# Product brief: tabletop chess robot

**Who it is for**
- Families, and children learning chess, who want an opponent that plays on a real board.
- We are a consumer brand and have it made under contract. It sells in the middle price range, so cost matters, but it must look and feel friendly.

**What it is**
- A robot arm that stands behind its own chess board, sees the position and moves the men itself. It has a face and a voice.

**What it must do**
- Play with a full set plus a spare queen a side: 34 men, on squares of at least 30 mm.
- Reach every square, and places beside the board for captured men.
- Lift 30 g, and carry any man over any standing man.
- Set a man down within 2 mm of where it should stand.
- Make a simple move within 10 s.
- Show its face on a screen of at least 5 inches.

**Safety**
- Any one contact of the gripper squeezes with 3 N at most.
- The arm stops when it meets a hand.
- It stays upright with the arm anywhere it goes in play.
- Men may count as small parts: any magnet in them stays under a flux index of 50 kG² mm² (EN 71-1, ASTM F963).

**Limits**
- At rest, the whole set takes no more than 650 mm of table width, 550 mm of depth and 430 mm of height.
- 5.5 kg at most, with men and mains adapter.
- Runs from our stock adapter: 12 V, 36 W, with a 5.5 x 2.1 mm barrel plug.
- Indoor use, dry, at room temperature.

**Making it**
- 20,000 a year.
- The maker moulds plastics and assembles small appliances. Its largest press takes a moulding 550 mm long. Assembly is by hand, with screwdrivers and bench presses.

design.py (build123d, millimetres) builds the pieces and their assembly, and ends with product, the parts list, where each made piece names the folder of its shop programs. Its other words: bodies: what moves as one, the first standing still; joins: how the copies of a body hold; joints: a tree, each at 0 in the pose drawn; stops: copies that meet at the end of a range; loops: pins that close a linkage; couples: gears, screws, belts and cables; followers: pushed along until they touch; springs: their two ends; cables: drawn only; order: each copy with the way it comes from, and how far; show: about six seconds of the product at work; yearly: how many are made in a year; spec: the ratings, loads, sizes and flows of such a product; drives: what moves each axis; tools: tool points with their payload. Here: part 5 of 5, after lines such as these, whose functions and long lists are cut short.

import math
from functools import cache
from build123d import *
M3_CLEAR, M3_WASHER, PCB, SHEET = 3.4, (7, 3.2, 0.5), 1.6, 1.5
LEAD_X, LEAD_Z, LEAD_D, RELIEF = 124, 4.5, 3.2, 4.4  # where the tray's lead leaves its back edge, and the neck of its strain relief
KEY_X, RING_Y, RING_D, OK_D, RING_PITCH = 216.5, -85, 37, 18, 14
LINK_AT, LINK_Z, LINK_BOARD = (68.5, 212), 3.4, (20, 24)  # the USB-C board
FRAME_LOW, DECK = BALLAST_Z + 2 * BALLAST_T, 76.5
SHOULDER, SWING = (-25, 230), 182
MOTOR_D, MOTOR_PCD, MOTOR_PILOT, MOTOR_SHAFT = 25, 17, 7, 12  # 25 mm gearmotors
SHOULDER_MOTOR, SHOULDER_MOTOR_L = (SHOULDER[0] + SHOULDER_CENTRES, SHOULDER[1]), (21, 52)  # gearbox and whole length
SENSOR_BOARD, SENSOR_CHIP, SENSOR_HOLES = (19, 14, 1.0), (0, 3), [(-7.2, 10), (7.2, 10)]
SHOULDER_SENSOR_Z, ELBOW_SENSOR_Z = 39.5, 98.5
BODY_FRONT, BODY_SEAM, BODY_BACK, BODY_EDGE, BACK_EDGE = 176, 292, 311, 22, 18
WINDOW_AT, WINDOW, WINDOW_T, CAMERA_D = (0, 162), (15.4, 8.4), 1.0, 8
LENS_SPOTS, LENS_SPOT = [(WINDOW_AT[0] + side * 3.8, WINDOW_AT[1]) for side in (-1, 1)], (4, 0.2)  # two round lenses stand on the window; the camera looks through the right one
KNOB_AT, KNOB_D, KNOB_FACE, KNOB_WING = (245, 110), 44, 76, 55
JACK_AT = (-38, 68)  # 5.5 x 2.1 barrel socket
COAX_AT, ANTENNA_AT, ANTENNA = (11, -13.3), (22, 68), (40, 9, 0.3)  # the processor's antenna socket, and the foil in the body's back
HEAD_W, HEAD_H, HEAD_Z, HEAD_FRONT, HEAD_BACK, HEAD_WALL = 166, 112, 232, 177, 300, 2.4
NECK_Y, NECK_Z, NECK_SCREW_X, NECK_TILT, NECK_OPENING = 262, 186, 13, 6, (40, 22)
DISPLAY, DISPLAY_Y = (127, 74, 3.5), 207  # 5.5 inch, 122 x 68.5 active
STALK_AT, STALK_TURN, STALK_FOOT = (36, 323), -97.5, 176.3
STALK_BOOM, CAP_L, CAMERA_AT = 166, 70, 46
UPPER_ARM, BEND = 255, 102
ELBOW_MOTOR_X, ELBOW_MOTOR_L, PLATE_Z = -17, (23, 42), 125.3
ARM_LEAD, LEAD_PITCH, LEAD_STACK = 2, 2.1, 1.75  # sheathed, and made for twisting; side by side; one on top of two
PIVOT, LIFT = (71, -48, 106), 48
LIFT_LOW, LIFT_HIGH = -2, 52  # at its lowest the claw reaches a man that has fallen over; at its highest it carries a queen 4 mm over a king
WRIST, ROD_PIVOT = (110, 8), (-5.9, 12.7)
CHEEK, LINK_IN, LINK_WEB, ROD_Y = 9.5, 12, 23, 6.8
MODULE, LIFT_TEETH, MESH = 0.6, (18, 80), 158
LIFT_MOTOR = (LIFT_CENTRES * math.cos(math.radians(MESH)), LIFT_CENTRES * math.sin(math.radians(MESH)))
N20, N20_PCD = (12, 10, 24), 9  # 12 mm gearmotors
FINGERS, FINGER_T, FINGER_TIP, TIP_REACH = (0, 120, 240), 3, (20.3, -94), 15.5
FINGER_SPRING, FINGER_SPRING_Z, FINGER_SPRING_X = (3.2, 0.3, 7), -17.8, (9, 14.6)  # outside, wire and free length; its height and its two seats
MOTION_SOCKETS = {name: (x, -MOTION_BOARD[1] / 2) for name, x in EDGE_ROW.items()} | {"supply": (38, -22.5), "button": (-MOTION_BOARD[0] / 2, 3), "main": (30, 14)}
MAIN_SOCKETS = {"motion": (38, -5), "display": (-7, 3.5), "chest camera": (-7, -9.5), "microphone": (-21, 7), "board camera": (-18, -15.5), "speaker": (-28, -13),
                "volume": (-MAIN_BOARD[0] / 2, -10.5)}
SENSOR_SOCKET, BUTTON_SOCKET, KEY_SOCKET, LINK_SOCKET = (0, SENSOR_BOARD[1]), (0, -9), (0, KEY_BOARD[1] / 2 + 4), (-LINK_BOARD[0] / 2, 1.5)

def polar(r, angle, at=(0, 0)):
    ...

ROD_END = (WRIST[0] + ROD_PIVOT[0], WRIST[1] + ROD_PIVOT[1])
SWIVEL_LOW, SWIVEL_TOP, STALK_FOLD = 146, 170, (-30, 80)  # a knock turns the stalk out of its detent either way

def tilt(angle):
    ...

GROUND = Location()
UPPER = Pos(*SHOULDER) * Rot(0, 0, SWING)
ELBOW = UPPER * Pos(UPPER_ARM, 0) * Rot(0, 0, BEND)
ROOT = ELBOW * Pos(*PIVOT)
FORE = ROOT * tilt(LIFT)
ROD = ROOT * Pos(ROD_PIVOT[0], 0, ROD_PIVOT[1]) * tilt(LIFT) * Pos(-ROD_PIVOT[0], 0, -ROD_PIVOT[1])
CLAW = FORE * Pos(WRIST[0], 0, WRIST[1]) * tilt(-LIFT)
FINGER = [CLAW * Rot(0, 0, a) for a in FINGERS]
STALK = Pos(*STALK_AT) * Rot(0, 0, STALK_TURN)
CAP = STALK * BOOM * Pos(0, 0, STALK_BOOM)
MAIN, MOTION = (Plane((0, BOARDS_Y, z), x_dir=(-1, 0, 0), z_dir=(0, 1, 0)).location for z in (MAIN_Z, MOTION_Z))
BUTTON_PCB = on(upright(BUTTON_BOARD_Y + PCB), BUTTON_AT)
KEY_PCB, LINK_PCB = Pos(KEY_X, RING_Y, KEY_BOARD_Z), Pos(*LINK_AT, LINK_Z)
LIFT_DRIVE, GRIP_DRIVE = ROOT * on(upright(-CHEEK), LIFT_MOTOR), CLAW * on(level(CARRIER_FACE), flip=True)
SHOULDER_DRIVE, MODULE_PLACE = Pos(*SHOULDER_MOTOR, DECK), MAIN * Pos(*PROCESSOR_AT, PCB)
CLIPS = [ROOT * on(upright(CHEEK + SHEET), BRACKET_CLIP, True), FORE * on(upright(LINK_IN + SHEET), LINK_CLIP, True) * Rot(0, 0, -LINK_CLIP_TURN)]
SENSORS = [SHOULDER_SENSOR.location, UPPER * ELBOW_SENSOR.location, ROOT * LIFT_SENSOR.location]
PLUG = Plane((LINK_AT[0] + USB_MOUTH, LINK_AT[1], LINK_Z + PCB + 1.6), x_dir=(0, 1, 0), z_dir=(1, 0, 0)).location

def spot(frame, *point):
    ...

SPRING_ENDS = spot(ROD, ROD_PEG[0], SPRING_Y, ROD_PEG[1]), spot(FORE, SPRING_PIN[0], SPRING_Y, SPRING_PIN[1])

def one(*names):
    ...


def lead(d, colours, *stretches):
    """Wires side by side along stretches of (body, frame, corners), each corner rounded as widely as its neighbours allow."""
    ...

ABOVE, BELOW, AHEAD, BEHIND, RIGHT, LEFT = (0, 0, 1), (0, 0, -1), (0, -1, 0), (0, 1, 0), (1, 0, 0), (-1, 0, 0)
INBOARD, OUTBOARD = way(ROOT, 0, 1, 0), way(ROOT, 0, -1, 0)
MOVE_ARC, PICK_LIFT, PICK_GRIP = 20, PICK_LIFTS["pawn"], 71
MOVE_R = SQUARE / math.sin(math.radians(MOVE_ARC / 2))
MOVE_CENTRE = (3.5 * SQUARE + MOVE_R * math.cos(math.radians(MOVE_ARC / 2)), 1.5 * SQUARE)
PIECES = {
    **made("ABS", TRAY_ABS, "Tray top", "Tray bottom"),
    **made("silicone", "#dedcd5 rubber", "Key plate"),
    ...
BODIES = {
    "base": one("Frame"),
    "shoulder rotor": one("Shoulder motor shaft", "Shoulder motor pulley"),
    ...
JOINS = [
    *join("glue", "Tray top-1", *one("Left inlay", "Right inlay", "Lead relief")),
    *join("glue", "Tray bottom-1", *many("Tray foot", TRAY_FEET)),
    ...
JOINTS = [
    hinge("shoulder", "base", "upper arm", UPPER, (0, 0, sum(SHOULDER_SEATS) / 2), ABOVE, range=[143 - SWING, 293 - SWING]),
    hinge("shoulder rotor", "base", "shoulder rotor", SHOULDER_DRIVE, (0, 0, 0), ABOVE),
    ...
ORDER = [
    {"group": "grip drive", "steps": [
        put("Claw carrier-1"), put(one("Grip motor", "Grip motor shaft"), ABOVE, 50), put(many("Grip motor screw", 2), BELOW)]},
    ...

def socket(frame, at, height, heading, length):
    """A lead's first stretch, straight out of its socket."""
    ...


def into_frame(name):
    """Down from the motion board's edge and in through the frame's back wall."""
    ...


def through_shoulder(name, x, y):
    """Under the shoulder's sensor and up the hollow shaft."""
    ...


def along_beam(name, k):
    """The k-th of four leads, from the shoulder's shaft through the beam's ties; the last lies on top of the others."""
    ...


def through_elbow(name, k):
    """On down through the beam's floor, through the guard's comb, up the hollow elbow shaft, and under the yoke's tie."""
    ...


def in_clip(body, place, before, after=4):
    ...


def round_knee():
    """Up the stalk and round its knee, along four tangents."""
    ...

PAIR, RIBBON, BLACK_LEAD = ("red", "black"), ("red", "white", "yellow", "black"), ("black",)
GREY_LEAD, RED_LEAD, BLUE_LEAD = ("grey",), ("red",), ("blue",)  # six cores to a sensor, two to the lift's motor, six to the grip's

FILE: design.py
SIDE_ENTRY, SMALL_UPRIGHT, LARGE_UPRIGHT, SENSOR_ENTRY = PCB + 1.5, PCB + 4.3, PCB + 6.6, SENSOR_BOARD[2] + 1.5
MOTOR_END, LIFT_ENTRY, GRIP_ENTRY, OVER_RIBS = DECK - SHOULDER_MOTOR_L[1] + 1.5, -N20[2] - 2.3, -N20[2] - 1.7, 136.3

# Supply: 12 V 3 A from the mains adapter to the power jack, then by a 3 A XH plug and AWG 22 leads to the motion board's 3 A fuse and load switch.
# The power button turns that switch on; the controller holds it, and lets go at the next press or when its watchdog runs out. Off, nothing draws current.
#   12 V, 1.9 A at most: four DRV8870 bridges with current limits; shoulder 1 A on a 2 A PH plug, elbow 0.4 A on a 3-way and lift 0.3 A on a 2-way 1 A SH plug,
#     grip 0.2 A on a 6-way 0.5 A SUR plug of 0.8 mm pitch. The far plugs of lift and grip pass the elbow's 8 mm liner
#   3.3 V 0.15 A, from a buck on the motion board: its controller, the three MA600 angle sensors (SPI), the grip's encoder, the button's ring and the tray's keys (I2C).
#     The sensors' leads end there in SH plugs of 6, 7 and 8 ways, for shoulder, elbow and lift: no two sockets in the board's row take the same plug
#   5 V 1.7 A, from a buck on the main board: processor module, display (DSI), both cameras (USB) and the speaker's amplifier
#   3.3 V 0.05 A, from a second buck there: the module's pins, microphone and volume encoder. A serial line joins the two boards
# There are no brakes and no stop button: excess current or a position error switches the bridges off, and a press on the power button takes their current away.
CABLES = [
    *lead(1.4, PAIR, ("base", GROUND, [(JACK_AT[0], BODY_BACK - 11, JACK_AT[1] - 3.3), (JACK_AT[0], 302, 53), (4, 302, 53), (4, 290, 51), (JACK_AT[0], 292, 51)]),
          ("base", MOTION, [(*MOTION_SOCKETS["supply"], PCB + 3)])),
    *lead(1, PAIR, into_frame("shoulder motor"), ("base", GROUND, [(14, 262, 13), (SHOULDER_MOTOR[0], 238, 13), (SHOULDER_MOTOR[0], 238, MOTOR_END)])),
    *lead(ARM_LEAD, GREY_LEAD, into_frame("shoulder sensor"), ("base", SENSORS[0], [(0, 28, SENSOR_ENTRY), (*SENSOR_SOCKET, SENSOR_ENTRY)])),
    *lead(0.9, PAIR, *through_shoulder("elbow motor", -2.6, -2), ("upper arm", UPPER, [(-2.6, -2, 110), (4, 0, 128), (4, 0, 163), (ELBOW_MOTOR_X + MOTOR_D / 2 - 0.3, 0, 163)])),
    *lead(ARM_LEAD, GREY_LEAD, *along_beam("elbow sensor", 3), ("upper arm", UPPER, [(208, 1.4, 109), (216, 0.8, ELBOW_SENSOR_Z - SENSOR_ENTRY)]),
          ("upper arm", SENSORS[1], [(*SENSOR_SOCKET, SENSOR_ENTRY)])),
    *lead(ARM_LEAD, RED_LEAD, *through_elbow("lift motor", 0), ("elbow block", LIFT_DRIVE, [(0, OVER_RIBS - PIVOT[2] - LIFT_MOTOR[1], LIFT_ENTRY), (0, N20[1] / 2, LIFT_ENTRY)])),
    # Down behind the lift's motor, far from the cover's front wall; between its two clips it crosses the pivot's axis, where the lift only bends it
    *lead(ARM_LEAD, BLUE_LEAD, *through_elbow("grip motor", 1), ("elbow block", ELBOW, [(35, -33.3, OVER_RIBS)]), in_clip("elbow block", CLIPS[0], 12),
          ("elbow block", ROOT, [(-7, 16, -1.5)]), ("forearm", FORE, [(8, 16, -1), (28, 15.6, 4.2)]), in_clip("forearm", CLIPS[1], 8, 10), ("forearm", FORE, [(70, 17, 26.5), (82, -3, 27)]),
          ("claw", GRIP_DRIVE, [(-14, 0, GRIP_ENTRY), (-9, 0, GRIP_ENTRY)])),
    *lead(ARM_LEAD, GREY_LEAD, *through_elbow("lift sensor", 2), ("elbow block", ELBOW, [(28, -35.4, OVER_RIBS)]), ("elbow block", ROOT, [(-42, 14, -9), (-33, -6.7, -10)]),
          ("elbow block", SENSORS[2], [(*SENSOR_SOCKET, SENSOR_ENTRY)])),
    *lead(1.8, BLACK_LEAD, into_frame("tray"), ("base", GROUND, [(38, 250, 20), (38, 218, 16), (48, 216, 14)]),
          ("base", LINK_PCB, [(-14, LINK_SOCKET[1], SIDE_ENTRY), (*LINK_SOCKET, SIDE_ENTRY)])),
    *lead(1.1, RIBBON, socket(MOTION, MOTION_SOCKETS["main"], LARGE_UPRIGHT, ABOVE, 10),
          ("base", MAIN, socket(MAIN, MAIN_SOCKETS["motion"], LARGE_UPRIGHT, ABOVE, 10)[2][::-1])),
    *lead(0.6, RIBBON, socket(MOTION, MOTION_SOCKETS["button"], SIDE_ENTRY, LEFT, 16), ("base", GROUND, [(61, 260, 95), (52, 232, 95), (42, 205, 105)]),
          ("base", BUTTON_PCB, [(*BUTTON_SOCKET, -4.3)])),
    *lead(0.6, RIBBON, socket(MAIN, MAIN_SOCKETS["volume"], SIDE_ENTRY, LEFT, 7), ("base", GROUND, [(52, 276, 126), (51, 260, KNOB_AT[1]), (51, KNOB_AT[0] + 6, KNOB_AT[1])])),
    *lead(0.7, PAIR, socket(MAIN, MAIN_SOCKETS["microphone"], SMALL_UPRIGHT, ABOVE, 9),
          ("base", GROUND, [(6, 302, 161), (3.2, 284, 157), (3.2, 272, 157), (34, 250, 140), (34, 198, 86), (26, 198, 55), (26, BODY_FRONT + 13, 55)])),
    *lead(1.8, BLACK_LEAD, socket(MAIN, MAIN_SOCKETS["chest camera"], SMALL_UPRIGHT, ABOVE, 12),
          ("base", GROUND, [(2, 305, 160), (1, 271, 161), (20, 258, 162), (20, 212, 162), (LENS_SPOTS[1][0], 199, 162), (LENS_SPOTS[1][0], BODY_FRONT + 15.3, 162)])),
    *lead(1.8, BLACK_LEAD, socket(MAIN, MAIN_SOCKETS["display"], SMALL_UPRIGHT, ABOVE, 8),
          ("base", GROUND, [(-5, 301.4, 162.4), (-2.4, 276, 157.5), (0, NECK_Y, 158), (0, NECK_Y, NECK_Z)]),
         ("head", GROUND, [(0, 250, HEAD_Z - 8), (0, DISPLAY_Y + DISPLAY[2], HEAD_Z - 8)])),
    # The leads of speaker, antenna and board camera each have a service loop, as the jack's has
    *lead(1, PAIR, socket(MAIN, MAIN_SOCKETS["speaker"], LARGE_UPRIGHT, ABOVE, 22),
          ("base", GROUND, [(28, 317.7, 84), (2, 317.7, 84), (6, 317.7, 121), (6, 329.6, 121)])),
    *lead(1.1, BLACK_LEAD, ("base", MODULE_PLACE, [(*COAX_AT, 2.3), (COAX_AT[0], -22, 4)]),
          ("base", GROUND, [(-26.5, 305, 106), (14, 305, 106), (14, 305, 88), (-18, 305, 88), (-18, 307.8, ANTENNA_AT[1]), (6, 307.9, ANTENNA_AT[1])])),
    *lead(2, BLACK_LEAD, socket(MAIN, MAIN_SOCKETS["board camera"], SMALL_UPRIGHT, ABOVE, 32), ("base", GROUND, [(18, 325.4, 84), (*STALK_AT, 84)]),
          ("stalk", STALK, round_knee()),
         ("stalk", CAP, [(0, 0, 10), (-3.2, 0, 28), (-3.2, 0, CAMERA_AT - CAMERA_D / 2)])),
    *lead(LEAD_D, BLACK_LEAD, ("base", PLUG, [(0, 0, 20), (0, 0, 28)]),
          ("base", GROUND, [(128, LINK_AT[1], 3), (LEAD_X, 185, 2), (LEAD_X, 162, LEAD_Z), (LEAD_X, 129, LEAD_Z), (155, 135, 4.3), (165, 140, 7.6), (188, 138, 7.8),
                            (KEY_X, 0, 8.9)]),
         ("base", KEY_PCB, [(*KEY_SOCKET, SIDE_ENTRY)])),
]


def over(at, lift):
    """The joints that put the claw over a point, with the forearm raised by this angle."""
    ahead, aside = PIVOT[0] + (tilt(lift) * Pos(WRIST[0], 0, WRIST[1])).position.X, PIVOT[1]
    target, forearm = Vector(*at) - Vector(*SHOULDER), math.hypot(ahead, aside)
    fold = math.acos((target.length ** 2 - UPPER_ARM ** 2 - forearm ** 2) / (2 * UPPER_ARM * forearm))
    swing = math.atan2(target.Y, target.X) % math.tau - math.atan2(forearm * math.sin(fold), UPPER_ARM + forearm * math.cos(fold))
    return {"shoulder": math.degrees(swing) - SWING, "elbow": math.degrees(fold - math.atan2(aside, ahead)) - BEND, "lift": lift - LIFT}


def carry(part, lift):
    """Claw and pawn, this part of the way along the move's arc."""
    rise = (tilt(lift) * Pos(WRIST[0], 0, WRIST[1])).position.Z - (tilt(PICK_LIFT) * Pos(WRIST[0], 0, WRIST[1])).position.Z
    return over(on_arc(part), lift) | {"pawn.slide": rise, "pawn.turn": part * MOVE_ARC}


def on_arc(part):
    return polar(MOVE_R, 180 + (part - 0.5) * MOVE_ARC, MOVE_CENTRE)


def glide(moves, seconds):
    return [{"move": move, "seconds": seconds / len(moves), "steady": len(moves) > 1} for move in moves]


RISE = [PICK_LIFT + (LIFT_HIGH - PICK_LIFT) * k / 8 for k in range(9)]
SHOW = [
    *glide([over(on_arc(0), LIFT_HIGH)], 1.8), *glide([over(on_arc(0), lift) for lift in RISE[-2::-1]], 0.8), *glide([{"grip": PICK_GRIP}], 0.5),
    *glide([carry(0, lift) for lift in RISE[1:]], 0.8), *glide([carry(k / 5, LIFT_HIGH) for k in range(1, 6)], 0.5), *glide([carry(1, lift) for lift in RISE[-2::-1]], 0.8),
    *glide([{"grip": 0}], 0.5), *glide([over(on_arc(1), lift) for lift in RISE[1:]], 0.8), *glide([{"shoulder": 0, "elbow": 0, "lift": 0}], 1.8),
]

product = {
    "name": "Tabletop chess robot",
    "yearly": 20000,
    "pieces": PIECES,
    "bodies": BODIES,
    "joins": JOINS,
    "joints": JOINTS,
    "stops": [{"joint": "grip", "at": 0, "between": one("Claw cam", "Claw hub")},
              {"joint": "power", "at": 0, "between": one("Power button", "Light ring")},
              *[{"joint": "neck", "at": at, "between": one("Neck hinge leaf", "Neck hinge")} for at in (0, NECK_TILT)],
              *[{"joint": "stalk", "at": at, "between": one("Stalk swivel spigot", "Stalk swivel")} for at in STALK_FOLD]],
    "followers": [{"joint": "switch", "between": one("Power switch plunger", "Power button"), "toward": -1},
                  *[{"joint": f"finger {k}", "between": [f"Finger shoe-{k}", "Claw cam-1"], "toward": -1} for k in (1, 2, 3)]],
    "loops": [{"between": ["rod", "claw"], "at": spot(ROD, ROD_END[0], ROD_Y, ROD_END[1]), "axis": INBOARD}],
    "couples": [{"follows": "shoulder rotor", "drive": "shoulder", "between": one("Shoulder motor pulley", "Shoulder pulley"), "belt": "Shoulder belt-1"},
                {"follows": "elbow rotor", "drive": "elbow", "between": one("Elbow motor pulley", "Elbow pulley"), "belt": "Elbow belt-1"},
                {"follows": "lift rotor", "drive": "lift", "ratio": -LIFT_TEETH[1] / LIFT_TEETH[0], "between": one("Lift pinion", "Lift sector")}],
    "springs": [{"copy": "Balance spring-1", "from": ["rod", SPRING_ENDS[0]], "to": ["forearm", SPRING_ENDS[1]]},
                *[{"copy": f"Finger spring-{k}", "from": [f"finger {k}", spot(place, FINGER_SPRING_X[0], 0, FINGER_SPRING_Z)],
                   "to": ["claw", spot(place, FINGER_SPRING_X[1], 0, FINGER_SPRING_Z)]} for k, place in enumerate(FINGER, 1)]],
    # At the gearmotors' shafts, rated and at the current limit: shoulder 0.17 and 0.38 N m, through 4:1; elbow 0.15 and 0.37, through 2.5:1;
    # lift 0.1 and 0.17, through 4.4:1; grip 0.07 and 0.12, which the cam turns into 1.3 and 2.5 N at each finger's tip.
    "drives": [{"joint": "shoulder", "by": one("Shoulder motor", "Shoulder motor shaft"), "rated": 0.6, "peak": 1.4, "speed": 90},
               {"joint": "elbow", "by": one("Elbow motor", "Elbow motor shaft"), "rated": 0.35, "peak": 0.8, "speed": 120},
               {"joint": "lift", "by": one("Lift motor", "Lift motor shaft"), "rated": 0.42, "peak": 0.72, "speed": 60},
               {"joint": "grip", "by": one("Grip motor", "Grip motor shaft"), "rated": 0.07, "peak": 0.12, "speed": 400}],
    "tools": [{"on": "Claw hub-1", "at": spot(CLAW, 0, 0, FINGER_TIP[1]), "payload_kg": 0.03}],
    "cables": CABLES,
    "order": ORDER,
    "show": SHOW,
    "spec": {"size": [570, 470, 385], "grams": 5000, "volts": 12, "watts": 36},
}
